Technicians have to change a failed fan on a 1U network switch while it runs, by hand and without tools. We need a hot-swap fan tray: a plug-in module that draws room air through its outer face and blows it into the switch. We will buy 50,000 a year and aim for a factory cost of 14 euros.

The steel bay exists: 42.1 mm wide, 40.9 mm high. Each side wall has a window 7 mm high and 5 mm long, centred 3 mm below mid-height, its front edge 3 mm behind the bay's mouth. A tray put in upside down must not latch.

The switch's seven-way 2.54 mm socket takes round pins of 0.7 to 0.9 mm. Its nose, 18 x 2.5 mm and 10 mm long, faces the mouth from 73 mm inside, centred 15 mm below mid-height. It may sit 0.3 mm off in any direction. Plugging or unplugging takes up to 40 N. The contacts are ground, 12 V (2 A at most), speed command, speed signal, airflow code, fault lamp and presence. Ground must close first and presence last. The lamp must show at the outer face.

Room air is 0 to 45 °C. Structural plastics must meet UL 94 V-0.

| Need | Target or limit |
|---|---|
| Heat carried off at 15 K air rise, against 300 Pa | at least 75 W |
| Reach into the bay from its mouth | at most 95 mm |
| Standing out of the bay | at most 20 mm |
| Mass | at most 130 g |
| Force to release, each finger | at most 15 N |
| Hard pinch without damage, each finger | 30 N |
| Pull held when latched | at least 50 N |
| Outer face, in the bay | no 5 mm rod passes |
| Gaps in metal contact along the bay's roof and floor | at most 6 mm |

---

**How much air, and how many rotors**

I start with the air. Carrying 75 W at a 15 K rise in room air of 45 °C takes 75 / (1.11 x 1005 x 15) = 0.0045 m³/s, or 4.5 l/s, against 300 Pa. The largest standard fan that fits a bay 40.9 mm high is the 40 mm size. A 28 mm long fan with a 12 V, 11 W motor at 22,000 rpm is rated at 28 CFM (13.2 l/s) free and 600 Pa shut off. A straight line between those points, lowered by 1.11 / 1.2 for the thin air, gives about 370 Pa at 4.5 l/s. The real curve will sag, so this needs a test.

Two rotors in series would give more pressure. But a second 28 mm fan takes the reach into the bay from 84.5 to 112.5 mm, past the 95 mm limit. Its motor alone adds 28 g to a 112 g tray and breaks the mass limit. It also buys a second motor out of a 14 euro budget. I take one rotor, with fixed vanes behind it to take out the swirl.

The motor is bought, but the frame is ours, because of the lamp. Its two leads, 1.1 mm thick, must get from the outer face to the plug. Between a 40 mm frame and the bay there is 0.45 mm above and below and 1.05 mm at the sides, and inside the duct they would meet the blades. So the frame has a closed tunnel, 3 x 1.9 mm, in one corner, and a stiff sleeve leads the wires into it.

The frame and impeller are PBT-GF30 V0, injection moulded. Five blades sweep 57° of their 72° pitch, and seven vanes sweep 13°, so neither ring overlaps along the axis and both leave plain two-part moulds; the frame adds four slides for its outside. The tips run 0.43 to 0.59 mm from the drafted bore. Six ribs brace the motor's socket. I estimate that the motor rings at about 770 Hz when hot, against 367 Hz running, which a test must confirm.

**A cage, a fan and a tail**

The cage and the brackets are sheet steel from progressive dies, which suits 50,000 a year. The front is a 0.6 mm cage, 40 x 38.8 mm. Its face has 51 hexagonal holes, 4.4 mm across flats at a pitch of 5. That leaves webs as wide as the sheet is thick and opens about 54% of the face.

Two 0.8 mm galvanised brackets clamp the fan and slide in the bay. They measure 41.8 x 40.6 mm outside, which leaves 0.15 mm a side. The same four M3 x 35 screws hold both brackets and the fan. They thread into collars drawn from the rear bracket, so there are no nuts to buy or fit. The rear bracket's side and top flanges lean inward and its tail tapers, so the tray finds the bay.

On the cage's roof and floor sits a phosphor bronze strip of seven arched fingers, 0.08 mm thick. They stand 0.65 mm beyond the brackets and are pressed in by 0.35 to 0.65 mm.

**A latch that is soft to squeeze and hard to break**

The catches have to leave the windows under at most 15 N, yet survive 30 N. One folded piece of spring strip for latch and grip would be simplest, so I size it both ways. At 0.3 mm, a 30 N pinch 12.6 mm ahead of the stop gives 30 x 12.6 / (15 x 0.3² / 6) = 1,680 MPa, above the roughly 1,300 MPa yield of spring-temper stainless. At 0.5 mm the grip survives, but the spring's stiffness rises by (0.5 / 0.3)³ = 4.6, and the squeeze goes to about 30 N.

So I split them. The spring leaf is 301 stainless, 0.3 mm thick and 16.6 mm high, riveted inside the cage's wall. I estimate 6.5 N to reach the stop. At the root that is 6.5 x 26 / (16.6 x 0.3² / 6) = 680 MPa. The grip is 0.5 mm C45 steel, formed soft and then hardened. It travels 2.6 mm until it meets the edge of its notch in the cage's face. Its heel then lands beside the leaf's root, so a harder pinch loads the grip, at 30 x 12.6 / 0.625 = 605 MPa at the notch and an estimated 680 MPa at its peg holes, and not the leaf.

If the leaf hinged at its root, the catch would move 2.6 x 14 / 17.5 = 2.1 mm. It bends in a curve, so I reckon on 1.9 mm. The catch stands 1.3 mm beyond the bracket, so it clears even with the tray hard against one wall.

The catch is a small solid with a ramp, a square front face and two pegs. At 100,000 a year, machining it would eat into the cost aim, so it is metal injection moulded in 316. Its pegs are riveted over through leaf and grip and need no other fastener. The grip has peg holes for either hand, so one die serves both sides.

**Meeting a socket that is out of place**

The socket may be 0.3 mm off and the tray, askew between its brackets, 0.15 + 0.3 x 23 / 39 = 0.33 mm at the plug, 0.63 mm together. A fixed plug whose mouth is 0.2 mm wider than the nose on each side would jam. So the housing floats on two standoffs, 0.5 mm each way. It rests 0.5 mm low, and a funnel 1.3 mm wide lifts and shifts it before the nose reaches a pin.

The seven pins are alike, headed from 0.8 mm brass wire and gold plated. Seats at three depths, 0.75 mm apart, make ground touch first and presence last. A flange on each pin takes the mating force: 40 / 7 / 0.77 mm² = 7.4 MPa on the plastic. That spares the soldered tails on the small FR4 board. On unplugging, the pins' knurled shanks must do so, which needs a test.

**Putting it together**

The stator is pressed into the frame. The impeller is staked to the rotor's cup, and the pair is balanced and clicked in. The standoffs are clinched into the tail, and the four long screws close both brackets on the fan. Each catch is staked through its leaf and its painted grip. The cage gets its corner rivets, latches, finger strips and lamp, then slides into the front bracket while the lamp's leads are drawn through the tunnel. Four countersunk screws hold it. The pins are pressed into the housing and soldered to the board. Last, the leads are woven through the board and soldered, and the housing is screwed to its standoffs.

**Checked against the brief**

- Heat, 75 W against 300 Pa: to be tested with our own frame and impeller behind the grille; the rating isn't theirs, but suggests a margin.
- Reach into the bay: met, 84.5 mm.
- Standing out: met, 14.4 mm.
- Mass: met, about 112 g.
- Release force: about 6.5 N by estimate; to be tested.
- Hard pinch, 30 N: up to 680 MPa in the grip by estimate. Its C45 must be tempered to yield above that, as the usual +QT state promises only 490 MPa; the heel's relief of the leaf is to be tested.
- Pull of 50 N: met by calculation if both grips share it. At 25 N a side, pulled up to 8 mm inboard of the catch, the leaf sees 25 x 8 / 0.249 = 800 MPa, and the pull turns the catch outward, deeper into its window. The whole 50 N on one grip would take its leaf past yield, so the leaf needs a stop against turning outward.
- 5 mm rod: met; the holes are 4.4 mm and the gap beside each grip is 2.6 mm.
- Contact gaps: met; the widest is 4.8 mm, at the corners. The side walls have no fingers, so screening as a whole needs a test.
- Upside down: met; the catches then face solid wall for all but 0.6 mm of their height.
- Socket 0.3 mm off: not shown, and to be tested. The float of 0.5 mm and the mouth's play of 0.2 mm just cover the 0.63 mm needed, but the holes are round, so the mating push takes up part of the side play. The lugs need slots, longer across the tray.
- Contact order: met, in steps of 0.75 mm. The board's tracks, among them those for airflow code and presence, aren't in the model yet.
- Plug force of 40 N: 7.4 MPa under the flanges going in; the knurls' hold coming out is to be tested.
- Current: 11 W is 0.9 A running, and about 1.8 A at the start by estimate, too near 2 A to pass unmeasured; the motor's drive may have to limit it.
- V-0 plastics: the frame, impeller and housing are of a V-0 grade, whose certificate must cover their thinnest walls.
- Fit in the bay: met as drawn, 0.15 mm of play a side, which the brackets' tolerances must respect. Lamp: met, its lens stands 1.2 mm ahead of the face. No tools: met.
- Air of 0 to 45 °C: to be tested.
- Cost: not costed; quotes have to settle the 14 euros. One motor, one grip for both hands, one pin for all seven places and shared fan screws serve it.

Some weak spots stay open. The drawn collars have thin walls and strip at about 1 N m by estimate, so the M3 screws get 0.5 N m at most. The flat tail is close to yield with 30 N on its tip; in the bay it lies on the floor, but a dropped tray may bend it, so it needs pressed ribs. And with one rotor, a failed motor means no air from this tray until it is changed; the buyer has yet to say whether the switch can bear that.

design.py (build123d, millimetres) builds the pieces and their assembly, and ends with product, the parts list, where each made piece names the folder of its shop programs. Its other words: bodies: what moves as one, the first standing still; joins: how the copies of a body hold; joints: a tree, each at 0 in the pose drawn; holds_by: the pair that keeps a setting, or hand, or load; flexible: thin and springy; stops: copies that meet at the end of a range; cables: drawn only; order: each copy with the way it comes from, and how far; show: about six seconds of the product at work; stands: false if it is held, hung or bolted down; mounted: what a wall, door or bench holds; set: formed after fitting; part_of: the larger machine; limbs: a latch, tab or flap that bends as part of its piece; yearly: how many are made in a year; spec: the ratings, loads, sizes and flows of such a product; turn: leaves its place by turning; tools: tool points with their payload. Part 1 of 2:

FILE: design.py
"""Hot-swap fan tray for a 1U network switch. Air enters at the grille (y = 0) and flows along +y."""
import math

from build123d import *


# Tray: sizes along z count from the fan's axis
HALF_W, HALF_H = 20.9, 20.3  # over the brackets' flanges
FAN_Y = 23.6  # the fan's inlet face
M3, M3_CLEAR = 3, 3.4
GRILLE_COLLAR, BRACKET_COLLAR = 0.8, 1  # heights of the drawn and tapped collars

# Grille
GRILLE_T, GRILLE_R = 0.6, 0.6
GRILLE_X, GRILLE_Z = 20, 19.4  # 0.1 clear of the front bracket all round
HEX_AF, HEX_PITCH, HEX_COLUMNS = 4.4, 5, 7
COLUMN_PITCH = HEX_PITCH * math.cos(math.radians(30))
LAMP_AT, LAMP_HOLE = (3 * COLUMN_PITCH, -3 * HEX_PITCH), 4.4
NOTCH_X, NOTCH_Y, NOTCH_Z = 17, 9, 8.9  # its edge in the face stops the grip
RELIEF_Z = 17.9
WALL_STEPS = [(11.5, GRILLE_Z), (17, 18), (22, 12.5)]  # (as far as y, half height)
ROOF_STEPS = [(17, 17.6), (21.4, 13)]  # (as far as y, half width)
TAB_W, TAB_Z = 9.6, 9.6  # corner tabs inside the walls
TAB_RIVET_Y, TAB_RIVET_Z = 6.8, 14.4
TAB_RIVET_D, TAB_RIVET_HEAD = 3.2, 4.8  # the countersink stays within the sheet
LEAF_RIVET_Y, LEAF_RIVET_Z = 19, (-4.5, 3.5)  # uneven, so that each leaf fits its own side only
LEAF_RIVET_D, LEAF_RIVET_HEAD = 2, 3.6
CONE, RIVET_PLAY = 120, 0.1
SCREW_X, SCREW_Y, SCREW_HEAD, SCREW_L = 9.5, 17.9, 5.4, 4
FLOOR_SCREW_X = 7.5  # closer together, clear of the lamp's sleeve

# Latch, on the right. The left one is its mirror image: with both catches below the axis, a tray that is upside down can't latch
LEAF_T, LEAF_R, LEAF_H, LEAF_TIP = 0.3, 1.2, 16.6, 0.4
LEAF_X = GRILLE_X - GRILLE_T - LEAF_T / 2
JOGGLE, JOGGLE_FROM, JOGGLE_TO = 1, 8.6, 7
LEAF_PATH = [(LEAF_X, WALL_STEPS[-1][0]), (LEAF_X, JOGGLE_FROM), (LEAF_X + JOGGLE, JOGGLE_TO), (LEAF_X + JOGGLE, LEAF_TIP)]
LEAF_OUT = LEAF_X + JOGGLE + LEAF_T / 2
CATCH_Y, CATCH_Z, CATCH_L, CATCH_W, CATCH_H, CATCH_LAND = 3.5, -3, 6.2, 3.1, 1.8, 0.4
PEG_D, PEG_Y, PEG_PITCH, PEG_HEAD = 1.5, 4.7, 2.8, (2.3, 0.5)  # the catch's two pegs rivet the grip to the leaf
PEG_Z = [CATCH_Z - PEG_PITCH / 2, CATCH_Z + PEG_PITCH / 2]
GRIP_T, GRIP_R, GRIP_H, GRIP_FLARE = 0.5, 0.75, 15, -0.4
GRIP_IN = LEAF_OUT - LEAF_T - GRIP_T  # lapped inside the leaf
GRIP_X, STEP_Y, GRIP_Y, HEM_L = 14.2, -3.4, -12.6, 2.8
HEEL_Y, HEEL_GAP, HEEL_FROM, HEEL_TO = 15.5, 0.6, 8.5, 6.9  # at the stop the grip's heel lands beside the leaf's root and takes a harder pinch off the leaf
HEEL_X, LAP_X = LEAF_X - LEAF_T / 2 - HEEL_GAP - GRIP_T / 2, GRIP_IN + GRIP_T / 2
GRIP_PATH = [(HEEL_X, HEEL_Y), (HEEL_X, HEEL_FROM), (LAP_X, HEEL_TO), (LAP_X, STEP_Y), (GRIP_X, STEP_Y), (GRIP_X, GRIP_Y)]
LEAF_ROOT = LEAF_RIVET_Y - 0.75 * LEAF_RIVET_D
SQUEEZE = math.degrees(math.atan2(LEAF_X - NOTCH_X, LEAF_ROOT) + math.asin((GRIP_IN - LEAF_X) / math.hypot(LEAF_X - NOTCH_X, LEAF_ROOT)))

# EMI strip: heights count from the grille's roof
STRIP_T, STRIP_R = 0.08, 0.2
FINGERS, FINGER_PITCH, SLIT, SPINE_Y = 7, 4.75, 0.45, 12
ARCH_FROM, ARCH_TO, ARCH_H, ARCH_R, LIP = 5.1, 13.7, 1.7, 2.5, 1.15  # the lips stay hooked with the arch pressed down to the brackets
SLOT_L, SLOT_W, SLOT_OUT = 4.8, 1.6, 0.6
LIP_Z = -GRILLE_T - STRIP_T / 2
ARCH_PATH = [(ARCH_FROM + LIP, LIP_Z), (ARCH_FROM, LIP_Z), (ARCH_FROM, 0), ((ARCH_FROM + ARCH_TO) / 2, ARCH_H), (ARCH_TO, 0), (ARCH_TO, LIP_Z), (ARCH_TO - LIP, LIP_Z)]
ARCH_RADII = [STRIP_R, STRIP_R, ARCH_R, STRIP_R, STRIP_R]
FOOT = 0.2  # the plain fingers end this far inside the hooks
FINGER_X = [(k - FINGERS // 2) * FINGER_PITCH for k in range(FINGERS)]
SLOTS = [(x, y) for x in FINGER_X[::2] for y in (ARCH_FROM - SLOT_OUT, ARCH_TO + SLOT_OUT)]

# Fan 40 x 40 x 28, holes on a square of 32: its own z runs with the air, its own y points down
FAN, FAN_L, FAN_R, FAN_HOLES = 40, 28, 3.5, 32
POCKET_W, POCKET_FROM, POCKET_TO = 32, 4.7, 24.6
DUCT_R, DUCT_FLATS, FLARE_R, FLARE_L = 20.4, 39.2, 22, 3.8
BORE_R, MOUTH_R, MOUTH_L = 18.5, 19, 2
HUB_R, HUB_WALL, BOSS_WALL = 10.9, 1.4, 1.8
VANES, VANE_W, VANE_ROWS = 7, (1, 1.1), [(19.5, 0), (23.75, -9), (FAN_L, -13)]  # (z, degrees)
RIBS, RIB_W = 6, 1.1  # brace the motor's socket, so that it rings well above the running speed
BLADES, BLADE_W, BLADE_ROWS = 5, (1.8, 2.3), [(3, 0), (7.5, 23), (12, 42), (16.5, 57)]
BLADE_FULL, BLADE_NOSE = (1, 1, 0.85, 0.6), 0.2  # share of the width at each row: a blunt nose and a thin tail
BLADE_LAND = 4.4  # degrees from a blade's middle to just past its edge
TIP_R, HUB_FROM, HUB_FLOOR, HUB_TO, HUB_NOSE, HUB_EASE = 18.1, 0.9, 2.6, 18.5, 1, 0.2
CUP_R, CUP_T, CUP_TO, TUBE_R, DRIVER_Z, SEAT_Z = 9.5, 1, 17.5, 4, 21, 21.5  # the motor
PRESS = 0.08  # on the diameter: of the motor's tube in its socket, and of the impeller's ribs on the cup
HUB_RIBS, HUB_RIB_W, HUB_RIB_TO, HUB_PLAY = 10, 0.8, 6, 0.15  # centre the impeller on the cup
STUD_R, STUD_D, STUD_HEAD = 6, 1.6, (2.6, 0.9)  # one for each blade, heat-staked inside the cup
PUTTY_R, PUTTY_D, PUTTY_L = 7.6, 3, 0.8  # pockets for balancing; the second plane is inside the hub's rim, behind the cup
LEAD_D, LEAD_WINDOW, LEAD_WINDOW_Y = 1.1, (5.6, 2), 7.3
TUNNEL_AT, TUNNEL, TUNNEL_WALL = (11.2, 17.85), (3, 1.9), 1.2  # a closed way through the frame for the lamp's leads
CORE_AT, CORE_D, CORE_L = (17.5, 12), 1.8, 3.2  # hollows in the inlet flange
DRAFT, HUB_DRAFT = 0.6, 1.5

# Brackets
SHEET_T, SHEET_R = 0.8, 0.65
OPENING_R, EAR_X, RELIEF_X, RELIEF_W = 19, 20, 18.9, 1.2
OPENING_FLATS = (35.6, 34.4)
GAP_W = TUNNEL[0] + 1  # wider than the fan's tunnel, so that the lamp's leads touch no cut edge
CHEEK_Y, CHEEK_TOP, CHEEK_LOW, ROOF_Y, FLANGE_R = 13.2, 13, -18.9, 14.4, 2
FLOOR_X, FLOOR_RELIEF_Z, GAP_Y = 18.4, -18.4, 21.6
REAR_Y = FAN_Y + FAN_L
RAIL_Y, RAIL_TOP, RAIL_LOW, EAR_R = 56, 12.6, -18, 4
BROW_X, BROW_Y, BROW_RELIEF_Z = 13.3, 55.3, 18.4
RAIL_BEND, BROW_BEND, RAIL_R = 100, 110, 0.8  # bent past square, so that they lead into the bay
VENT_Y, VENT_X, VENT_TOP, VENT_LOW = 53.3, 7.7, 7.7, -12.9  # slots along the bends
TAIL_X, TAIL_TAPER_Y, TAIL_END_X, TAIL_Y, TAIL_R = 20.5, 75, 18.5, 85, 2

# Connector: heights count from the tail's upper face. It rests there, FLOAT below the switch's socket, whose nose lifts it by the funnel
POST_X, POST_Y, POST_D, POST_HOLE, POST_L, FLOAT = 15.3, 75.2, 4.2, 4.22, 6, 0.5
BODY_X, BODY_FROM, BODY_H = 11.2, 61, 8
LUG_X, LUG_FROM, LUG_TO, LUG_H, LUG_R = 19, 69.5, 80, POST_L - SHEET_T - 2 * FLOAT, 3  # the lugs leave the whole lift free under the washers
FACE_X, FACE_FROM, FACE_TO, FACE_LOW = 18.5, 79.5, 82, 2.5
WEB_FROM, WEB_TO = 69, 73  # the wall that holds the pins
ROOM_W = 18  # between the arms that hold the board; open above and below for the iron
MOUTH_W, MOUTH_H, FUNNEL, FUNNEL_L = 18.4, 3, 1.3, 1.6  # takes the switch's seven-way 2.54 mm socket for round pins of 0.7 to 0.9
PITCH, PIN_D, PIN_Z, PIN_L, PIN_TAIL, PIN_POINT = 2.54, 0.8, 4, 6.8, 5.6, 0.4  # lengths count from the flange's seat
FLANGE_D, FLANGE_L, FLANGE_ROOM = 1.4, 0.6, 1.6  # the pins go in through the mouth, and their flanges take the mating force
SHANK_L, PIN_HOLE = 1.8, 0.79  # the crests that a knurl raises on the shank bite into the hole
PIN_STEP, PIN_RANKS = 0.75, [0, 1, 1, 1, 1, 1, 2]  # ground makes first, presence last
PIN_AT = [((k - 3) * PITCH, WEB_TO - FLANGE_L - rank * PIN_STEP) for k, rank in enumerate(PIN_RANKS)]
BOARD_W, BOARD_L, BOARD_T, BOARD_PLAY = 19.6, 15, 1, 0.25  # the pins' tails lie on its pads, and its edge on the wall
BOARD_Z = PIN_Z - PIN_D / 2 - BOARD_T
LEAD_HOLE, LEAD_ROW, RELIEF_HOLE, RELIEF_ROW = 0.9, -10.4, 1.3, -13.2  # each lead is woven through a plain hole before it is soldered
LEAD_X = [(k - 2.5) * PITCH for k in range(6)]  # four for the motor, two for the lamp

WASHER_T, LOCK_T = 0.5, 0.8
BEZEL_D, BEZEL_T, BEZEL_L, LED_D, LED_LEGS = 5.6, 0.8, 5, 3, 4
LED_Y, LED_FLANGE_D, LED_FLANGE_T = 4, 3.8, 1  # the flange snaps into a groove of the clip
SLEEVE_T, SLEEVE_IN = 0.2, 2.5  # a stiff sleeve from the lamp's legs into the tunnel keeps the leads out of the blades
SLEEVE_ROWS = [(LAMP_AT[0], y, LAMP_AT[1], PITCH) for y in (BEZEL_L, LED_Y + LED_LEGS)] + [(TUNNEL_AT[0], y, -TUNNEL_AT[1], LEAD_D + 0.1) for y in (SCREW_Y, FAN_Y + SLEEVE_IN)]  # (x, y, z, pitch of the leads)
AXIS_Z = GRILLE_Z + 1.55  # the tray lies on its lower EMI strip

BASE = (Align.CENTER, Align.CENTER, Align.MIN)
ALONG = Plane(origin=(0, 0, 0), x_dir=(1, 0, 0), z_dir=(0, 1, 0))  # sketches across the tray: their y points down


def folded(path, t, radii):
    """The section of a bent sheet, from its middle line and inside radii."""
    with BuildSketch() as section:
        with BuildLine():
            FilletPolyline(*path, radius=[r + t / 2 for r in radii] if isinstance(radii, list) else radii + t / 2)
        trace(line_width=t)
    return section.sketch


def span(u0, u1, v0, v1, mode=Mode.ADD):
    """A rectangle between two pairs of edges, in the open sketch."""
    with Locations(((u0 + u1) / 2, (v0 + v1) / 2)):
        Rectangle(abs(u1 - u0), abs(v1 - v0), mode=mode)


def turned(*outline):
    """A solid of revolution about z, from (radius, z) corners."""
    with BuildPart() as solid:
        with BuildSketch(Plane.XZ):
            Polygon(*outline, align=None)
        revolve(axis=Axis.Z)
    return solid.part


def sink_depth(head, hole, cone):
    return (head - hole) / 2 / math.tan(math.radians(cone / 2))


def ring(bore, outside, height):
    return turned((bore / 2, 0), (outside / 2, 0), (outside / 2, height), (bore / 2, height))


def stud(d, grip, head, staked):
    """A peg along z with its staked head, or as moulded, with the same volume."""
    r, (wide, high) = d / 2, head
    if staked:
        return turned((0, 0), (r, 0), (r, grip), (wide / 2, grip), (wide / 2, grip + high), (0, grip + high))
    return Cylinder(r, grip + high * (wide / d) ** 2, align=BASE, mode=Mode.PRIVATE)


def hexagons():
    """(x, z) of each hole in the face."""
    for column in range(HEX_COLUMNS):
        rows = 7 + column % 2
        for row in range(rows):
            at = ((column - HEX_COLUMNS // 2) * COLUMN_PITCH, (row - (rows - 1) / 2) * HEX_PITCH)
            if math.dist(at, LAMP_AT) > 1:
                yield at


def make_grille():
    t, mid = GRILLE_T, GRILLE_T / 2
    wall, roof, tab = GRILLE_X - mid, GRILLE_Z - mid, GRILLE_X - t - mid
    wall_end, roof_end = WALL_STEPS[-1][0], ROOF_STEPS[-1][0]
    walls = folded([(-wall, wall_end), (-wall, mid), (wall, mid), (wall, wall_end)], t, GRILLE_R)
    roofs = folded([(roof_end, roof), (mid, roof), (mid, -roof), (roof_end, -roof)], t, GRILLE_R)
    tabs = folded([(-tab, TAB_Z), (-tab, roof), (tab, roof), (tab, TAB_Z)], t, GRILLE_R)
    with BuildPart() as grille:
        extrude(walls, GRILLE_X, dir=(0, 0, 1), both=True)
        with BuildSketch(Plane.YZ):
            for y, z in WALL_STEPS:
                span(0, y, -z, z)
        extrude(amount=GRILLE_X, both=True, mode=Mode.INTERSECT)
        with Locations((0, 0, RELIEF_Z + 2), (0, 0, -RELIEF_Z - 2)):
            Box(2 * (GRILLE_X - t - GRILLE_R), 4, 4, mode=Mode.SUBTRACT)
        extrude(Plane.YZ * roofs, ROOF_STEPS[0][1], both=True)
        with BuildSketch():
            for side in (-1, 1):
                span(side * ROOF_STEPS[1][1], side * (ROOF_STEPS[0][1] + t), ROOF_STEPS[0][0], roof_end)
        extrude(amount=GRILLE_Z, both=True, mode=Mode.SUBTRACT)
        for turn in (0, 180):
            extrude(Pos(Y=TAB_RIVET_Y) * Rot(Y=turn) * (Plane.XZ * tabs), TAB_W / 2, both=True)
        with BuildSketch(Plane.XZ):
            with Locations(*hexagons()):
                RegularPolygon(HEX_AF / 2, 6, major_radius=False)
            with Locations(LAMP_AT):
                Circle(LAMP_HOLE / 2)
        extrude(amount=-(t + GRILLE_R + 0.1), mode=Mode.SUBTRACT)
        with BuildSketch():
            for side in (-1, 1):
                span(side * NOTCH_X, side * GRILLE_X, 0, NOTCH_Y)
        extrude(amount=NOTCH_Z, both=True, mode=Mode.SUBTRACT)
        with BuildSketch():
            with Locations(SLOTS):
                Rectangle(SLOT_L, SLOT_W)
        extrude(amount=GRILLE_Z, both=True, mode=Mode.SUBTRACT)
        with Locations(screw_places(GRILLE_Z)):
            Hole(M3 / 2, t)
        with Locations(screw_places(GRILLE_Z - t - GRILLE_COLLAR)):
            add(ring(M3, M3 + t, GRILLE_COLLAR))
        with Locations(rivet_places(TAB_RIVET_Y, (-TAB_RIVET_Z, TAB_RIVET_Z))):
            CounterSinkHole((TAB_RIVET_D + RIVET_PLAY) / 2, TAB_RIVET_HEAD / 2, 2 * t, CONE)
        with Locations(rivet_places(LEAF_RIVET_Y, LEAF_RIVET_Z)):
            CounterSinkHole((LEAF_RIVET_D + RIVET_PLAY) / 2, LEAF_RIVET_HEAD / 2, t, CONE)
    return grille.part


def screw_places(height):
    return [Rot(Y=turn) * Pos(side * x, SCREW_Y, height) for turn, x in ((0, SCREW_X), (180, FLOOR_SCREW_X)) for side in (-1, 1)]


def rivet_places(y, heights):
    return [Pos(side * GRILLE_X, y, z) * Rot(Y=90 * side) for side in (1, -1) for z in heights]


def make_latch_leaf(hand=1):
    with BuildPart() as leaf:
        extrude(folded(LEAF_PATH, LEAF_T, LEAF_R), LEAF_H / 2, both=True)
        with BuildSketch(Plane.YZ):
            with Locations([(LEAF_RIVET_Y, hand * z) for z in LEAF_RIVET_Z]):
                Circle((LEAF_RIVET_D + RIVET_PLAY) / 2)
            with Locations([(PEG_Y, hand * z) for z in PEG_Z]):
                Circle((PEG_D + RIVET_PLAY) / 2)
        extrude(amount=HALF_W, mode=Mode.SUBTRACT)
    return leaf.part


def make_left_latch_leaf():
    """Turned over when it is fitted."""
    return make_latch_leaf(-1)


def make_catch(staked=True):
    """It stands on x = 0: half round and square to the front, sloping to the rear as a lead-in."""
    peg = stud(PEG_D, LEAF_T + GRIP_T, PEG_HEAD, staked)
    with BuildPart() as catch:
        with BuildSketch(Plane.XZ):
            with BuildLine():
                ThreePointArc((CATCH_LAND, -CATCH_L / 2), (CATCH_H, 0), (CATCH_LAND, CATCH_L / 2))
                Polyline((CATCH_LAND, CATCH_L / 2), (0, CATCH_L / 2), (0, -CATCH_L / 2), (CATCH_LAND, -CATCH_L / 2))
            make_face()
        extrude(amount=-CATCH_W)
        split(bisect_by=Plane((CATCH_LAND, CATCH_W, 0), z_dir=(CATCH_W - CATCH_LAND, CATCH_H - CATCH_LAND, 0)), keep=Keep.BOTTOM)
        with Locations([Location((0, PEG_Y - CATCH_Y, z - CATCH_Z), (0, -90, 0)) for z in PEG_Z]):
            add(peg)
    return catch.part


def make_grip():
    bend, flare = GRIP_R + GRIP_T / 2, (LEAF_H - GRIP_H) / 2
    edge = [(HEEL_Y, LEAF_H / 2), (GRIP_FLARE + flare, LEAF_H / 2), (GRIP_FLARE, GRIP_H / 2), (GRIP_Y - 2 * bend, GRIP_H / 2)]
    with BuildPart() as grip:
        with BuildSketch():
            with BuildLine():
                FilletPolyline(*GRIP_PATH, radius=bend)
                CenterArc((GRIP_X + bend, GRIP_Y), bend, 180, 180)
                Line((GRIP_X + 2 * bend, GRIP_Y), (GRIP_X + 2 * bend, GRIP_Y + HEM_L))
            trace(line_width=GRIP_T)
        extrude(amount=LEAF_H / 2, both=True)
        with BuildSketch(Plane.YZ):  # its root widens to the leaf's height, and has holes for either hand
            Polygon(*edge, *[(y, -z) for y, z in edge[::-1]], align=None)
            with Locations([(PEG_Y, hand * z) for hand in (-1, 1) for z in PEG_Z]):
                Circle((PEG_D + RIVET_PLAY) / 2, mode=Mode.SUBTRACT)
        extrude(amount=HALF_W, mode=Mode.INTERSECT)
    return grip.part


def make_emi_strip():
    arch, half = folded(ARCH_PATH, STRIP_T, ARCH_RADII), (FINGER_PITCH - SLIT) / 2
    with BuildPart() as strip:
        extrude(Plane.YZ * arch, FINGER_X[-1] + half, both=True)
        with BuildSketch():
            for x in FINGER_X[::2]:
                span(x - half, x + half, 0, ARCH_TO + 1)  # hooked fingers
            for x in FINGER_X[1::2]:
                span(x - half, x + half, ARCH_FROM + FOOT, SPINE_Y)
            span(FINGER_X[0], FINGER_X[-1], SPINE_Y, ARCH_TO - FOOT)
        extrude(amount=ARCH_H + 1, both=True, mode=Mode.INTERSECT)
        with BuildSketch(Plane.XY.offset(-GRILLE_T / 2)):
            for x in FINGER_X[1::2]:
                span(x - half - SLIT, x + half + SLIT, 0, ARCH_TO)
        extrude(amount=-GRILLE_T, mode=Mode.SUBTRACT)
    return strip.part


def air_opening():
    """In the open sketch: the fan's opening, with a notch for the lamp's leads."""
    Circle(OPENING_R)
    Rectangle(*OPENING_FLATS, mode=Mode.INTERSECT)
    span(TUNNEL_AT[0] - GAP_W / 2, TUNNEL_AT[0] + GAP_W / 2, -HALF_H, 0)


def make_front_bracket():
    t, plate = SHEET_T, FAN_Y - SHEET_T / 2
    x, z = HALF_W - t / 2, HALF_H - t / 2
    cheeks = folded([(-x, CHEEK_Y), (-x, plate), (x, plate), (x, CHEEK_Y)], t, SHEET_R)
    roof = folded([(ROOF_Y, z), (plate, z), (plate, CHEEK_TOP + RELIEF_W)], t, SHEET_R)
    floor = folded([(ROOF_Y, -z), (plate, -z), (plate, 0)], t, SHEET_R)
    with BuildPart() as bracket:
        extrude(Pos(Z=CHEEK_LOW) * cheeks, CHEEK_TOP - CHEEK_LOW, dir=(0, 0, 1))
        with Locations((0, plate, FLOOR_RELIEF_Z - 1)):
            Box(2 * (HALF_W - t - SHEET_R), t, 2, mode=Mode.SUBTRACT)
        with Locations((0, plate, CHEEK_TOP + RELIEF_W / 2)):
            Box(2 * RELIEF_X, t, RELIEF_W)
        extrude(Plane.YZ * roof, EAR_X, both=True)
        extrude(Plane.YZ * floor, FLOOR_X, both=True)
        fillet([e for e in bracket.edges() if e.center().Y < ROOF_Y + 0.01 and abs(e.length - t) < 0.01], FLANGE_R)
        with BuildSketch(Plane.XZ.offset(-GAP_Y)):
            air_opening()
            with GridLocations(FAN_HOLES, FAN_HOLES, 2, 2):
                Circle(M3_CLEAR / 2)
        extrude(amount=GAP_Y - FAN_Y, mode=Mode.SUBTRACT)
        with Locations(screw_places(HALF_H)):
            CounterSinkHole(M3_CLEAR / 2, SCREW_HEAD / 2, t, CONE)
    return bracket.part


def leaning(half, end, angle):
    """The middle line of a flange of the rear bracket that is bent past square, as (y, across), from its tip to the middle of the plate."""
    plate = REAR_Y + SHEET_T / 2
    corner = half - SHEET_T - SHEET_R + (SHEET_R + SHEET_T / 2) * math.tan(math.radians(angle / 2))
    return [(end, corner - slope(end - plate, angle - 90)), (plate, corner), (plate, 0)]

def make_rear_bracket():
    t, plate, z = SHEET_T, REAR_Y + SHEET_T / 2, HALF_H - SHEET_T / 2
    rail = folded([(x, y) for y, x in leaning(HALF_W, RAIL_Y, RAIL_BEND)], t, SHEET_R)
    brow = folded(leaning(HALF_H, BROW_Y, BROW_BEND), t, SHEET_R)
    tail = folded([(TAIL_Y, -z), (plate, -z), (plate, RAIL_LOW - t)], t, SHEET_R)
    with BuildPart() as bracket:
        extrude(Plane.YZ * tail, TAIL_X, both=True)
        with BuildSketch() as plan:
            Polygon((-TAIL_X, 0), (TAIL_X, 0), (TAIL_X, TAIL_TAPER_Y), (TAIL_END_X, TAIL_Y), (-TAIL_END_X, TAIL_Y), (-TAIL_X, TAIL_TAPER_Y), align=None)
            fillet(plan.vertices().group_by(Axis.Y)[-1], TAIL_R)
            with Locations((-POST_X, POST_Y), (POST_X, POST_Y)):
                Circle(POST_HOLE / 2, mode=Mode.SUBTRACT)
        extrude(amount=-HALF_H, mode=Mode.INTERSECT)
        with BuildSketch(Plane.XZ.offset(-REAR_Y)) as ears:
            span(-EAR_X, EAR_X, RAIL_TOP + RELIEF_W, FAN / 2)
            fillet(ears.vertices().group_by(Axis.Y)[-1], EAR_R)
            span(-BROW_X - RELIEF_W, BROW_X + RELIEF_W, BROW_RELIEF_Z, FAN / 2, Mode.SUBTRACT)
            span(-RELIEF_X, RELIEF_X, RAIL_LOW - t, RAIL_TOP + RELIEF_W)
        extrude(amount=-t)
        extrude(Pos(Z=RAIL_LOW) * rail, RAIL_TOP - RAIL_LOW, dir=(0, 0, 1))
        extrude(Pos(Z=RAIL_TOP) * Rot(Y=180) * rail, RAIL_TOP - RAIL_LOW, dir=(0, 0, -1))
        extrude(Plane.YZ * brow, BROW_X, both=True)
        fillet([e for e in bracket.edges() if BROW_Y - 0.01 < e.center().Y < RAIL_Y + 0.01 and abs(e.length - t) < 0.01], RAIL_R)
        with BuildSketch(Plane.XZ.offset(-REAR_Y)):
            air_opening()
            for side in (-1, 1):
                span(side * RELIEF_X, side * HALF_W, VENT_LOW, VENT_TOP)
            span(-VENT_X, VENT_X, BROW_RELIEF_Z, HALF_H)
            with GridLocations(FAN_HOLES, FAN_HOLES, 2, 2):
                Circle(M3 / 2)
        extrude(amount=REAR_Y - VENT_Y, mode=Mode.SUBTRACT)
        with Locations(ALONG.offset(REAR_Y + t)), GridLocations(FAN_HOLES, FAN_HOLES, 2, 2):
            add(ring(M3, M3 + t, BRACKET_COLLAR))
    return bracket.part


def blade(rows, widths, tip, shares=(1, 1, 1)):
    """A cambered blade: a radial section, turned further at each height."""
    root = HUB_R - HUB_WALL / 2
    with BuildPart() as solid:
        for (z, angle), share in zip(rows, shares):
            inner, outer = (share * w for w in widths)
            with BuildSketch(Plane.XY.offset(z).rotated((0, 0, angle))):
                Polygon((root, -inner / 2), (tip, -outer / 2), (tip, outer / 2), (root, inner / 2), align=None)
        loft()
    return solid.part


def lee(rows, count, land=BLADE_LAND):
    """The room behind a ring of blades: each tooth runs through one blade and slopes back to the edge of the next."""
    (first, _), (last, sweep) = rows[0], rows[-1]
    way = math.copysign(1, sweep)
    front, back = -way * land, sweep + way * (land - 360 / count)
    with BuildPart() as tooth:
        for z, angle in rows:
            parting = front + (back - front) * (z - first) / (last - first)
            with BuildSketch(Plane.XY.offset(z)):
                Polygon(*[Vector(r, 0).rotate(Axis.Z, a) for r, a in ((6, angle), (27, angle), (27, parting), (6, parting))], align=None)
        loft()
    return tooth.part


def slope(length, draft=DRAFT):
    return length * math.tan(math.radians(draft))


def hub_pad(rows, count):
    """Behind a blade the hub's wall is drafted the other way."""
    first, last = rows[0][0], rows[-1][0]
    inside, outside = HUB_R - HUB_WALL / 2, HUB_R + 0.02
    return turned((inside, first), (outside + slope(last - first, HUB_DRAFT), first), (outside, last), (inside, last)) & lee(rows, count, BLADE_LAND + 0.2)


def hollows():
    """Beside each screw hole, but for the place where the tunnel runs."""
    places = [(a * u, b * v) for u, v in (CORE_AT, CORE_AT[::-1]) for a in (-1, 1) for b in (-1, 1)]
    return [at for at in places if math.dist(at, TUNNEL_AT) > TUNNEL[0]]


def make_fan_frame():
    vane_z, floor, inside, seat = VANE_ROWS[0][0], FAN_L - HUB_WALL, HUB_R - HUB_WALL, TUBE_R - PRESS / 2
    duct = turned((0, POCKET_FROM), (DUCT_R, POCKET_FROM), (DUCT_R, POCKET_TO - FLARE_L), (FLARE_R, POCKET_TO), (0, POCKET_TO)) & Box(DUCT_FLATS, DUCT_FLATS, FAN_L, align=BASE)
    bore = turned((0, 0), (MOUTH_R, 0), (BORE_R + slope(vane_z), MOUTH_L), (BORE_R, vane_z), (BORE_R, FAN_L), (0, FAN_L))
    hole = turned((0, 0), (M3_CLEAR / 2 + slope(FAN_L / 2), 0), (M3_CLEAR / 2, FAN_L / 2), (M3_CLEAR / 2 + slope(FAN_L / 2), FAN_L), (0, FAN_L))
    base = turned((0, FAN_L), (0, floor), (seat, floor), (seat, SEAT_Z + 0.5), (seat + 0.3, SEAT_Z), (seat + BOSS_WALL, SEAT_Z), (seat + BOSS_WALL + slope(floor - SEAT_Z), floor),
                  (inside - slope(floor - vane_z), floor), (inside, vane_z), (HUB_R, vane_z), (HUB_R, FAN_L))
    with BuildPart() as pocket:
        for deep in (0, 6):
            with BuildSketch(Plane.XZ.offset(FAN / 2 - deep)):
                span(deep - POCKET_W / 2, POCKET_W / 2 - deep, POCKET_FROM + slope(deep), POCKET_TO - slope(deep))
        loft()
        add(duct, mode=Mode.SUBTRACT)
    with BuildPart() as conduit:  # the underside's pocket ends short of the tunnel
        with BuildSketch(Plane.XZ.offset(-FAN / 2)):
            span(TUNNEL_AT[0] - TUNNEL[0] / 2 - TUNNEL_WALL, FAN / 2, 0, FAN_L)
        extrude(amount=FAN / 4, taper=-HUB_DRAFT)
    with BuildPart() as frame:
        with BuildSketch():
            RectangleRounded(FAN, FAN, FAN_R)
        extrude(amount=FAN_L)
        with GridLocations(FAN_HOLES, FAN_HOLES, 2, 2):
            add(hole, mode=Mode.SUBTRACT)
        with Locations(hollows()):
            Cone(CORE_D / 2, CORE_D / 2 - slope(CORE_L, HUB_DRAFT), CORE_L, align=BASE, mode=Mode.SUBTRACT)
        with PolarLocations(0, 3, -90, 270):
            add(pocket.part, mode=Mode.SUBTRACT)
        add(Rot(Z=180) * pocket.part - conduit.part, mode=Mode.SUBTRACT)
        for z, waist in ((0, 0), (FAN_L / 2, slope(FAN_L)), (FAN_L, 0)):
            with BuildSketch(Plane.XY.offset(z)), Locations(TUNNEL_AT):
                SlotOverall(TUNNEL[0] - waist, TUNNEL[1] - waist)
        loft(ruled=True, mode=Mode.SUBTRACT)
        add(bore, mode=Mode.SUBTRACT)
        add(base)
        with BuildSketch(Plane.XY.offset(floor)), PolarLocations((seat + HUB_R) / 2, RIBS):
            Rectangle(inside - seat, RIB_W)
        extrude(amount=SEAT_Z - floor, taper=DRAFT)
        vane = blade(VANE_ROWS, VANE_W, MOUTH_R)
        with PolarLocations(0, VANES):
            add(vane)
        with BuildSketch():
            with Locations((0, LEAD_WINDOW_Y)):
                SlotOverall(*LEAD_WINDOW)
        extrude(amount=FAN_L, mode=Mode.SUBTRACT)
    return frame.part


def make_impeller(staked=True):
    bore, parting = CUP_R + HUB_PLAY, BLADE_ROWS[-1][0]
    hub = turned((0, HUB_FROM), (HUB_R - HUB_NOSE, HUB_FROM), (HUB_R - slope(parting - HUB_FLOOR, HUB_DRAFT), HUB_FLOOR), (HUB_R, parting), (HUB_R - HUB_EASE, HUB_TO),
                 (bore + slope(HUB_TO - HUB_FLOOR), HUB_TO), (bore, HUB_FLOOR), (0, HUB_FLOOR))
    vane = split(blade(BLADE_ROWS, BLADE_W, TIP_R + 1, BLADE_FULL), Plane.XZ.offset(-BLADE_NOSE), Keep.BOTTOM) + hub_pad(BLADE_ROWS, BLADES)
    crest, root, peg = CUP_R - PRESS / 2, HUB_R - HUB_WALL / 2, stud(STUD_D, CUP_T, STUD_HEAD, staked)
    with BuildPart() as rib:
        with BuildSketch(Plane.XZ):
            Polygon((crest, HUB_FLOOR), (root, HUB_FLOOR), (root, HUB_RIB_TO + 2), (crest, HUB_RIB_TO), align=None)
        revolve(axis=Axis.Z, revolution_arc=math.degrees(HUB_RIB_W / CUP_R))
    with BuildPart() as impeller:
        with PolarLocations(0, BLADES):
            add(vane)
        Cylinder(TIP_R, FAN_L, align=BASE, mode=Mode.INTERSECT)
        add(hub)
        with PolarLocations(0, HUB_RIBS):
            add(rib.part)
        with Locations((0, 0, HUB_FLOOR)), PolarLocations(STUD_R, BLADES):
            add(peg)
        with Locations((0, 0, HUB_FROM)), PolarLocations(PUTTY_R, 2 * BLADES, 90 / BLADES):
            Cone(PUTTY_D / 2, PUTTY_D / 2 - HUB_EASE, PUTTY_L, align=BASE, mode=Mode.SUBTRACT)
    return impeller.part


def make_motor_stator():
    """Knurled bearing tube, wound core and driver board."""
    return turned((1.53, 4), (TUBE_R, 4), (TUBE_R, 6), (7.7, 6), (7.7, 17.5), (TUBE_R, 17.5), (TUBE_R, DRIVER_Z - 1), (9, DRIVER_Z - 1), (9, DRIVER_Z), (TUBE_R, DRIVER_Z), (TUBE_R, FAN_L - HUB_WALL), (1.53, FAN_L - HUB_WALL))


def make_motor_rotor():
    """Steel cup with its ring magnet and shaft."""
    front, back = HUB_FLOOR, HUB_FLOOR + CUP_T
    with BuildPart() as rotor:
        add(turned((0, front), (CUP_R - 0.4, front), (CUP_R, front + 0.4), (CUP_R, CUP_TO), (8, CUP_TO), (8, back), (2.5, back), (2.5, 4), (1.5, 4), (1.5, 25), (0, 25)))
        with Locations((0, 0, back)), PolarLocations(STUD_R, BLADES):
            Hole(STUD_D / 2 + RIVET_PLAY, CUP_T)
    return rotor.part


def make_connector_housing():
    """Parted at the underside of its face."""
    hole, room = PIN_HOLE / 2, FLANGE_ROOM / 2
    with BuildSketch() as lugs:
        with Locations((0, (LUG_FROM + LUG_TO) / 2)):
            RectangleRounded(2 * LUG_X, LUG_TO - LUG_FROM, LUG_R)
    with BuildPart() as housing:
        with BuildSketch(Plane.XY.offset(FACE_LOW)):
            span(-BODY_X, BODY_X, BODY_FROM, FACE_TO)
            span(-FACE_X, FACE_X, FACE_FROM, FACE_TO)
        extrude(amount=BODY_H - FACE_LOW, taper=DRAFT)
        fillet([e for e in housing.edges() if abs(e.center().X) > FACE_X - 0.5 and e.center().Z > BODY_H - 0.01 and abs(e.length - (FACE_TO - FACE_FROM)) < 0.5], 1)
        extrude(Pos(Z=FACE_LOW) * lugs.sketch, LUG_H - FACE_LOW, taper=DRAFT)
        extrude(Pos(Z=FACE_LOW) * lugs.sketch, -FACE_LOW, taper=DRAFT)
        with BuildSketch(Plane.XY.offset(FACE_LOW)):
            span(-BODY_X, BODY_X, BODY_FROM, FACE_TO)
        extrude(amount=-FACE_LOW, taper=DRAFT)
        with BuildSketch(Plane.XZ.offset(-BODY_FROM)):
            span(-ROOM_W / 2, ROOM_W / 2, -1, BODY_H + 1)
            span(-BOARD_W / 2 - BOARD_PLAY, BOARD_W / 2 + BOARD_PLAY, BOARD_Z - BOARD_PLAY, BOARD_Z + BOARD_T + BOARD_PLAY)
        extrude(amount=BODY_FROM - WEB_FROM, taper=DRAFT, mode=Mode.SUBTRACT)
        for y, grow in ((WEB_TO, 0), (FACE_TO - FUNNEL_L, slope(FACE_TO - WEB_TO)), (FACE_TO, FUNNEL)):
            with BuildSketch(Plane.XZ.offset(-y)):
                with Locations((0, PIN_Z)):
                    Rectangle(MOUTH_W + 2 * grow, MOUTH_H + 2 * grow)
        loft(ruled=True, mode=Mode.SUBTRACT)
        for x, y in PIN_AT:
            seat = turned((0, WEB_FROM), (hole, WEB_FROM), (hole, y - 0.2), (hole + 0.1, y), (room, y), (room + slope(WEB_TO - y), WEB_TO), (0, WEB_TO))
            add(Location((x, 0, PIN_Z), (-90, 0, 0)) * seat, mode=Mode.SUBTRACT)
        with Locations((-POST_X, POST_Y, LUG_H), (POST_X, POST_Y, LUG_H)):
            Hole(POST_D / 2 + FLOAT, LUG_H)
    return housing.part


def make_connector_board():
    with BuildPart() as board:
        with BuildSketch():
            span(-BOARD_W / 2, BOARD_W / 2, -BOARD_L, 0)
            for y, d in ((LEAD_ROW, LEAD_HOLE), (RELIEF_ROW, RELIEF_HOLE)):
                with Locations([(x, y) for x in LEAD_X]):
                    Circle(d / 2, mode=Mode.SUBTRACT)
        extrude(amount=BOARD_T)
    return board.part


def pin_profile(flange=FLANGE_D, length=FLANGE_L):
    r = PIN_D / 2
    return [(0, -PIN_TAIL), (r / 2, -PIN_TAIL), (r, PIN_POINT - PIN_TAIL), (r, 0), (flange / 2, 0), (flange / 2, length), (r, length), (r, PIN_L - PIN_POINT), (r / 2, PIN_L), (0, PIN_L)]


def make_contact_pin():
    return turned(*pin_profile())


def make_rivet(d, head, grip):
    """Countersunk and semi-tubular, drawn as set."""
    r, tail = d / 2, -grip - d / 4
    return turned((0, -0.3), (r * 0.6, -0.3), (r * 0.8, 0), (head / 2, 0), (r, -sink_depth(head, d, CONE)), (r, -grip), (1.5 * r, -grip), (1.3 * r, tail), (0.7 * r, tail), (0.5 * r, -grip), (0, -grip))


def make_flat_screw():
    blank = turned((0, 0), (SCREW_HEAD / 2, 0), (M3 / 2, -sink_depth(SCREW_HEAD, M3, CONE)), (M3 / 2, -SCREW_L), (0, -SCREW_L))
    with BuildPart() as screw:
        add(blank)
        add(cross_recess(0), mode=Mode.SUBTRACT)
    return screw.part


def cross_recess(top):
    with BuildPart() as recess:
        for plane in (Plane.XZ, Plane.YZ):
            with BuildSketch(plane):
                Polygon((-1.5, top), (-0.5, top - 1.3), (0.5, top - 1.3), (1.5, top), align=None)
            extrude(amount=0.35, both=True)
    return recess.part


def make_pan_screw(length):
    with BuildPart() as screw:
        Cylinder(2.8, 2.4, align=BASE)
        fillet(screw.edges().sort_by(Axis.Z)[-1], 1.3)
        with Locations((0, 0, -length)):
            Cylinder(M3 / 2, length, align=BASE)
        add(cross_recess(2.4), mode=Mode.SUBTRACT)
    return screw.part


def make_standoff():
    """Its hexagon head is pressed flush into the sheet; drawn round"""
    head = POST_HOLE / 2 + 0.045
    return turned((M3 / 2, 0), (head, 0), (head, SHEET_T), (POST_D / 2, SHEET_T), (POST_D / 2, POST_L), (M3 / 2, POST_L))


def make_lock_washer():
    with BuildPart() as washer:
        add(ring(3.1, 6.2, LOCK_T))
        with Locations(Location((2.5, 0, 0), (30, 0, 0))):
            Box(3, 0.2, 3, mode=Mode.SUBTRACT)
    return washer.part


def make_lamp_clip():
    """Four fingers snap behind the grille, and then round the lamp's flange."""
    neck, bore, groove = LAMP_HOLE / 2 - 0.03, LED_D / 2, LED_FLANGE_D / 2
    blank = turned((bore, -BEZEL_T), (BEZEL_D / 2 - 0.4, -BEZEL_T), (BEZEL_D / 2, -0.3), (BEZEL_D / 2, 0), (neck, 0), (neck, GRILLE_T), (neck + 0.35, GRILLE_T), (neck + 0.35, LED_Y), (neck, BEZEL_L),
                   (groove, BEZEL_L), (bore, LED_Y + 0.2), (bore, LED_Y), (groove, LED_Y), (groove, LED_Y - LED_FLANGE_T), (bore, LED_Y - LED_FLANGE_T))
    with BuildPart() as clip:
        add(blank)
        for turn in (0, 90):
            Box(BEZEL_D, 0.6, BEZEL_L, rotation=(0, 0, turn), align=BASE, mode=Mode.SUBTRACT)
    return clip.part


def make_lamp():
    with BuildPart() as lamp:
        Cylinder(LED_D / 2, 5.2, align=BASE)
        fillet(lamp.edges().sort_by(Axis.Z)[-1], 1.4)
        Cylinder(LED_FLANGE_D / 2, LED_FLANGE_T, align=BASE)
        with Locations((-PITCH / 2, 0, -LED_LEGS), (PITCH / 2, 0, -LED_LEGS)):
            Box(0.5, 0.5, LED_LEGS, align=BASE)
    return lamp.part


def make_lamp_sleeve():
    with BuildPart() as sleeve:
        for wall, mode in ((SLEEVE_T, Mode.ADD), (0, Mode.SUBTRACT)):
            for x, y, z, pitch in SLEEVE_ROWS:
                with BuildSketch(Plane.XZ.offset(-y)), Locations((x, z)):
                    SlotCenterToCenter(pitch, LEAD_D + 2 * wall)
            loft(ruled=True, mode=mode)
    return sleeve.part


TRAY = Pos(Z=AXIS_Z)
TAIL_Z = AXIS_Z - HALF_H + SHEET_T

if __name__ == "__main__":
    fan = TRAY * Location(ALONG.offset(FAN_Y))
    over = Rot(Y=180)
    catch, grip, strip, pin, flat_screw, lock = make_catch(), make_grip(), make_emi_strip(), make_contact_pin(), make_flat_screw(), make_lock_washer()
    tab_rivet = make_rivet(TAB_RIVET_D, TAB_RIVET_HEAD, 2 * GRILLE_T)
    leaf_rivet = make_rivet(LEAF_RIVET_D, LEAF_RIVET_HEAD, GRILLE_T + LEAF_T)
    corners = [TRAY * Location((x, FAN_Y - SHEET_T, z), (90, 0, 0)) for x in (-FAN_HOLES / 2, FAN_HOLES / 2) for z in (-FAN_HOLES / 2, FAN_HOLES / 2)]
    posts = [Pos(x, POST_Y, TAIL_Z - SHEET_T + POST_L) for x in (-POST_X, POST_X)]
    lamp = TRAY * Pos(LAMP_AT[0], 0, LAMP_AT[1])
    assembly = Compound(children=[
        TRAY * make_grille(),  # Grille-1
        *[TRAY * place * tab_rivet for place in rivet_places(TAB_RIVET_Y, (-TAB_RIVET_Z, TAB_RIVET_Z))],  # Corner rivet
        TRAY * make_latch_leaf(),  # Latch leaf-1
        TRAY * over * make_left_latch_leaf(),  # Left latch leaf-1
        TRAY * Pos(LEAF_OUT, CATCH_Y, CATCH_Z) * catch,  # Catch-1
        TRAY * Pos(-LEAF_OUT, CATCH_Y, CATCH_Z) * over * catch,  # Catch-2
        TRAY * grip,  # Grip-1
        TRAY * over * grip,  # Grip-2
        *[TRAY * place * leaf_rivet for place in rivet_places(LEAF_RIVET_Y, LEAF_RIVET_Z)],  # Latch rivet
        TRAY * Pos(Z=GRILLE_Z) * strip,  # EMI strip-1
        TRAY * over * Pos(Z=GRILLE_Z) * strip,  # EMI strip-2
        lamp * Rot(X=-90) * make_lamp_clip(),  # Lamp clip-1
        lamp * Pos(Y=LED_Y) * Rot(X=90) * make_lamp(),  # Lamp-1
        TRAY * make_lamp_sleeve(),  # Lamp sleeve-1
        TRAY * make_front_bracket(),  # Front bracket-1
        *[TRAY * place * flat_screw for place in screw_places(HALF_H)],  # Grille screw
        fan * make_fan_frame(),  # Fan frame-1
        fan * make_motor_stator(),  # Fan motor stator-1
        fan * make_motor_rotor(),  # Fan motor rotor-1
        fan * make_impeller(),  # Impeller-1
        TRAY * make_rear_bracket(),  # Rear bracket-1
        *[place * ring(3.2, 6, WASHER_T) for place in corners],  # Small washer
        *[place * ring(3.2, 7, WASHER_T) for place in posts],  # Washer
        *[place * Pos(Z=WASHER_T) * lock for place in corners + posts],  # Spring washer
        *[place * Pos(Z=WASHER_T + LOCK_T) * make_pan_screw(35) for place in corners],  # Fan screw
        *[place * Pos(Z=WASHER_T + LOCK_T) * make_pan_screw(6) for place in posts],  # Connector screw
        *[place * Pos(Z=-POST_L) * make_standoff() for place in posts],  # Standoff
        Pos(Z=TAIL_Z) * make_connector_housing(),  # Connector housing-1
        Pos(0, WEB_FROM, TAIL_Z + BOARD_Z) * make_connector_board(),  # Connector board-1
        *[Location((x, y, TAIL_Z + PIN_Z), (-90, 0, 0)) * pin for x, y in PIN_AT],  # Contact pin
    ])

MOTOR = "brushless outer-rotor fan motor 19 x 24 with knurled bearing tube, 12 V 11 W, 22000 rpm, PWM and tachometer, for fan 40 x 28 of 28 CFM 600 Pa"
LEAVES = ["Latch leaf-1", "Left latch leaf-1"]


def copies(name, count, first=1):
    return [f"{name}-{k}" for k in range(first, first + count)]


def lead(k, colour, way, loop=()):
    """A wire from its terminal, down through the board's k-th plain hole, and up into its pad, where it is soldered from above."""
    weave = [(RELIEF_ROW, BOARD_T, [0, 0, -1]), (RELIEF_ROW, 0, [0, 0, -1]), ((RELIEF_ROW + LEAD_ROW) / 2, -LEAD_D, [0, 1, 0]), (LEAD_ROW, 0, [0, 0, 1])]
    return {"d": LEAD_D, "finish": f"{colour} plastic",
            "through": [*[["tray", at, [0, 1, 0]] for at in way], *loop, *[["plug", [LEAD_X[k], WEB_FROM + y, TAIL_Z + BOARD_Z + z], to] for y, z, to in weave]]}


def motor_lead(k, colour):
    x, z = (k - 1.5) * (LEAD_D + 0.1), AXIS_Z - LEAD_WINDOW_Y
    return lead(k, colour, [[x, FAN_Y + DRIVER_Z, z], [x, REAR_Y + 0.5, z]])


def lamp_lead(k, colour, side):
    way = [[x + side * pitch / 2, y, AXIS_Z + z] for x, y, z, pitch in SLEEVE_ROWS[1:]]
    (x, _, z), y = way[-1], WEB_FROM + RELIEF_ROW
    loop = [["plug", [x, y - side * LEAD_D / 2, TAIL_Z + PIN_Z], [0, 0, 1]], ["plug", [(x + LEAD_X[k]) / 2, y, TAIL_Z + BODY_H - side * LEAD_D], [-1, 0, 0]]]
    return lead(k, colour, [*way, [x, REAR_Y + SHEET_T, z]], loop)


product = {
    "name": "Hot-swap fan tray for a 1U network switch",
    "yearly": 50000,
    "pieces": {
        "Grille": {"folder": "grille", "material": "steel DC01", "finish": "#6b7585 paint"},  # only its face is painted, the rest is bare zinc
        "Latch leaf": {"folder": "latch_leaf", "material": "stainless spring steel 301", "finish": "stainless steel", "flexible": True},
        "Left latch leaf": {"folder": "left_latch_leaf", "material": "stainless spring steel 301", "finish": "stainless steel", "flexible": True},
        "Catch": {"folder": "catch", "material": "stainless steel 316", "finish": "stainless steel", "set": True},
        "Grip": {"folder": "grip", "material": "steel C45", "finish": "#f0285f paint"},
        "EMI strip": {"folder": "emi_strip", "material": "phosphor bronze", "finish": "nickel", "flexible": True},
        "Front bracket": {"folder": "front_bracket", "material": "galvanised steel DX51D", "finish": "zinc steel"},
        "Rear bracket": {"folder": "rear_bracket", "material": "galvanised steel DX51D", "finish": "zinc steel"},
        "Fan frame": {"folder": "fan_frame", "material": "PBT-GF30 V0", "finish": "#2a2d36 plastic"},
        "Impeller": {"folder": "impeller", "material": "PBT-GF30 V0", "finish": "black plastic", "set": True},
        "Connector housing": {"folder": "connector_housing", "material": "PBT-GF30 V0", "finish": "black plastic"},
        "Connector board": {"folder": "connector_board", "material": "FR4", "finish": "green"},
        "Contact pin": {"folder": "contact_pin", "material": "brass C260", "finish": "gold"},
        "Fan motor stator": {"bought": MOTOR, "material": "steel and copper", "finish": "copper", "grams": 17},
        "Fan motor rotor": {"bought": MOTOR, "material": "steel", "finish": "zinc steel", "grams": 11},
        "Lamp": {"bought": "LED 3", "finish": "#d8d040 plastic"},
        "Lamp clip": {"bought": "LED panel clip 3 mm", "material": "PA6 V0", "finish": "black plastic", "grams": 0.05, "flexible": True},
        "Lamp sleeve": {"bought": "semi-rigid heat-shrink sleeve 3.2 x 21, adhesive-lined", "material": "polyolefin", "finish": "black plastic", "grams": 0.04, "flexible": True},
        "Corner rivet": {"bought": "countersunk semi-tubular rivet 3.2 x 3", "material": "zinc steel", "finish": "zinc steel", "grams": 0.15},
        "Latch rivet": {"bought": "countersunk semi-tubular rivet 2 x 2", "material": "zinc steel", "finish": "zinc steel", "grams": 0.05},
        "Grille screw": {"bought": "thin-head countersunk screw M3 x 4, 120 degrees, cross recess, thread lock", "material": "zinc steel", "finish": "zinc steel", "grams": 0.25,
                         "threads": [{"male": True, "d": M3, "pitch": 0.5, "from": [0, 0, -0.7], "to": [0, 0, -SCREW_L]}]},
        "Fan screw": {"bought": "ISO7045 M3x35"},
        "Connector screw": {"bought": "ISO7045 M3x6"},
        "Washer": {"bought": "ISO7089 M3"},
        "Small washer": {"bought": "small washer ISO7092 M3, 3.2 x 6 x 0.5", "material": "zinc steel", "finish": "zinc steel", "grams": 0.08},
        "Spring washer": {"bought": "spring lock washer M3, DIN 127 B, 3.1 x 6.2 x 0.8", "material": "zinc steel", "finish": "zinc steel", "grams": 0.11},
        "Standoff": {"bought": "self-clinching standoff for thin sheet, M3 x 6, through thread", "material": "zinc steel", "finish": "zinc steel", "grams": 0.35,
                     "threads": [{"male": False, "d": M3, "pitch": 0.5, "from": [0, 0, POST_L], "to": [0, 0, 0]}]},
    },
    "bodies": {"tray": ["Grille-1"], "rotor": ["Fan motor rotor-1", "Impeller-1"], "plug": ["Connector housing-1", "Connector board-1", *copies("Contact pin", 7)]},
    "joins": [
        *[[rivet, "Grille-1", "stake"] for rivet in copies("Corner rivet", 4)],
        *[[rivet, sheet, "stake"] for k, rivet in enumerate(copies("Latch rivet", 4)) for sheet in ("Grille-1", LEAVES[k // 2])],
        *[[f"Catch-{k}", sheet, "stake"] for k, leaf in enumerate(LEAVES, 1) for sheet in (leaf, f"Grip-{k}")],
        *[[strip, "Grille-1", "snap"] for strip in copies("EMI strip", 2)],
        ["Lamp clip-1", "Grille-1", "snap"],
        ["Lamp-1", "Lamp clip-1", "snap"],
        ["Fan motor stator-1", "Fan frame-1", "press"],
        ["Impeller-1", "Fan motor rotor-1", "press"],
        ["Impeller-1", "Fan motor rotor-1", "stake"],
        *[[post, "Rear bracket-1", "press"] for post in copies("Standoff", 2)],  # clinched
        *[[pin, "Connector board-1", "solder"] for pin in copies("Contact pin", 7)],
        *[[pin, "Connector housing-1", "press"] for pin in copies("Contact pin", 7)],
    ],
    "joints": [
        {"name": "spin", "type": "hinge", "on": "tray", "moves": "rotor", "at": [0, FAN_Y, AXIS_Z], "axis": [0, -1, 0]},
        {"name": "float", "type": "slide", "on": "tray", "moves": "plug", "at": [0, POST_Y, TAIL_Z], "axis": [0, 0, 1], "range": [0, 2 * FLOAT], "holds_by": "load"},  # mated at FLOAT; its play round the standoffs floats it as far each way along x and y
    ],
    # Each leaf bends in a curve between its rivets and its grip, not about one line
    "limbs": [{"name": name, "of": LEAVES[k - 1], "with": [f"Grip-{k}", f"Catch-{k}"], "box": [[NOTCH_X, LEAF_TIP - 1, -LEAF_H], [HALF_W + 3, LEAF_ROOT, LEAF_H]],
               "at": [side * LEAF_X, LEAF_ROOT, AXIS_Z], "axis": [0, 0, -side], "range": [0, SQUEEZE]} for name, k, side in (("right latch", 1, 1), ("left latch", 2, -1))],
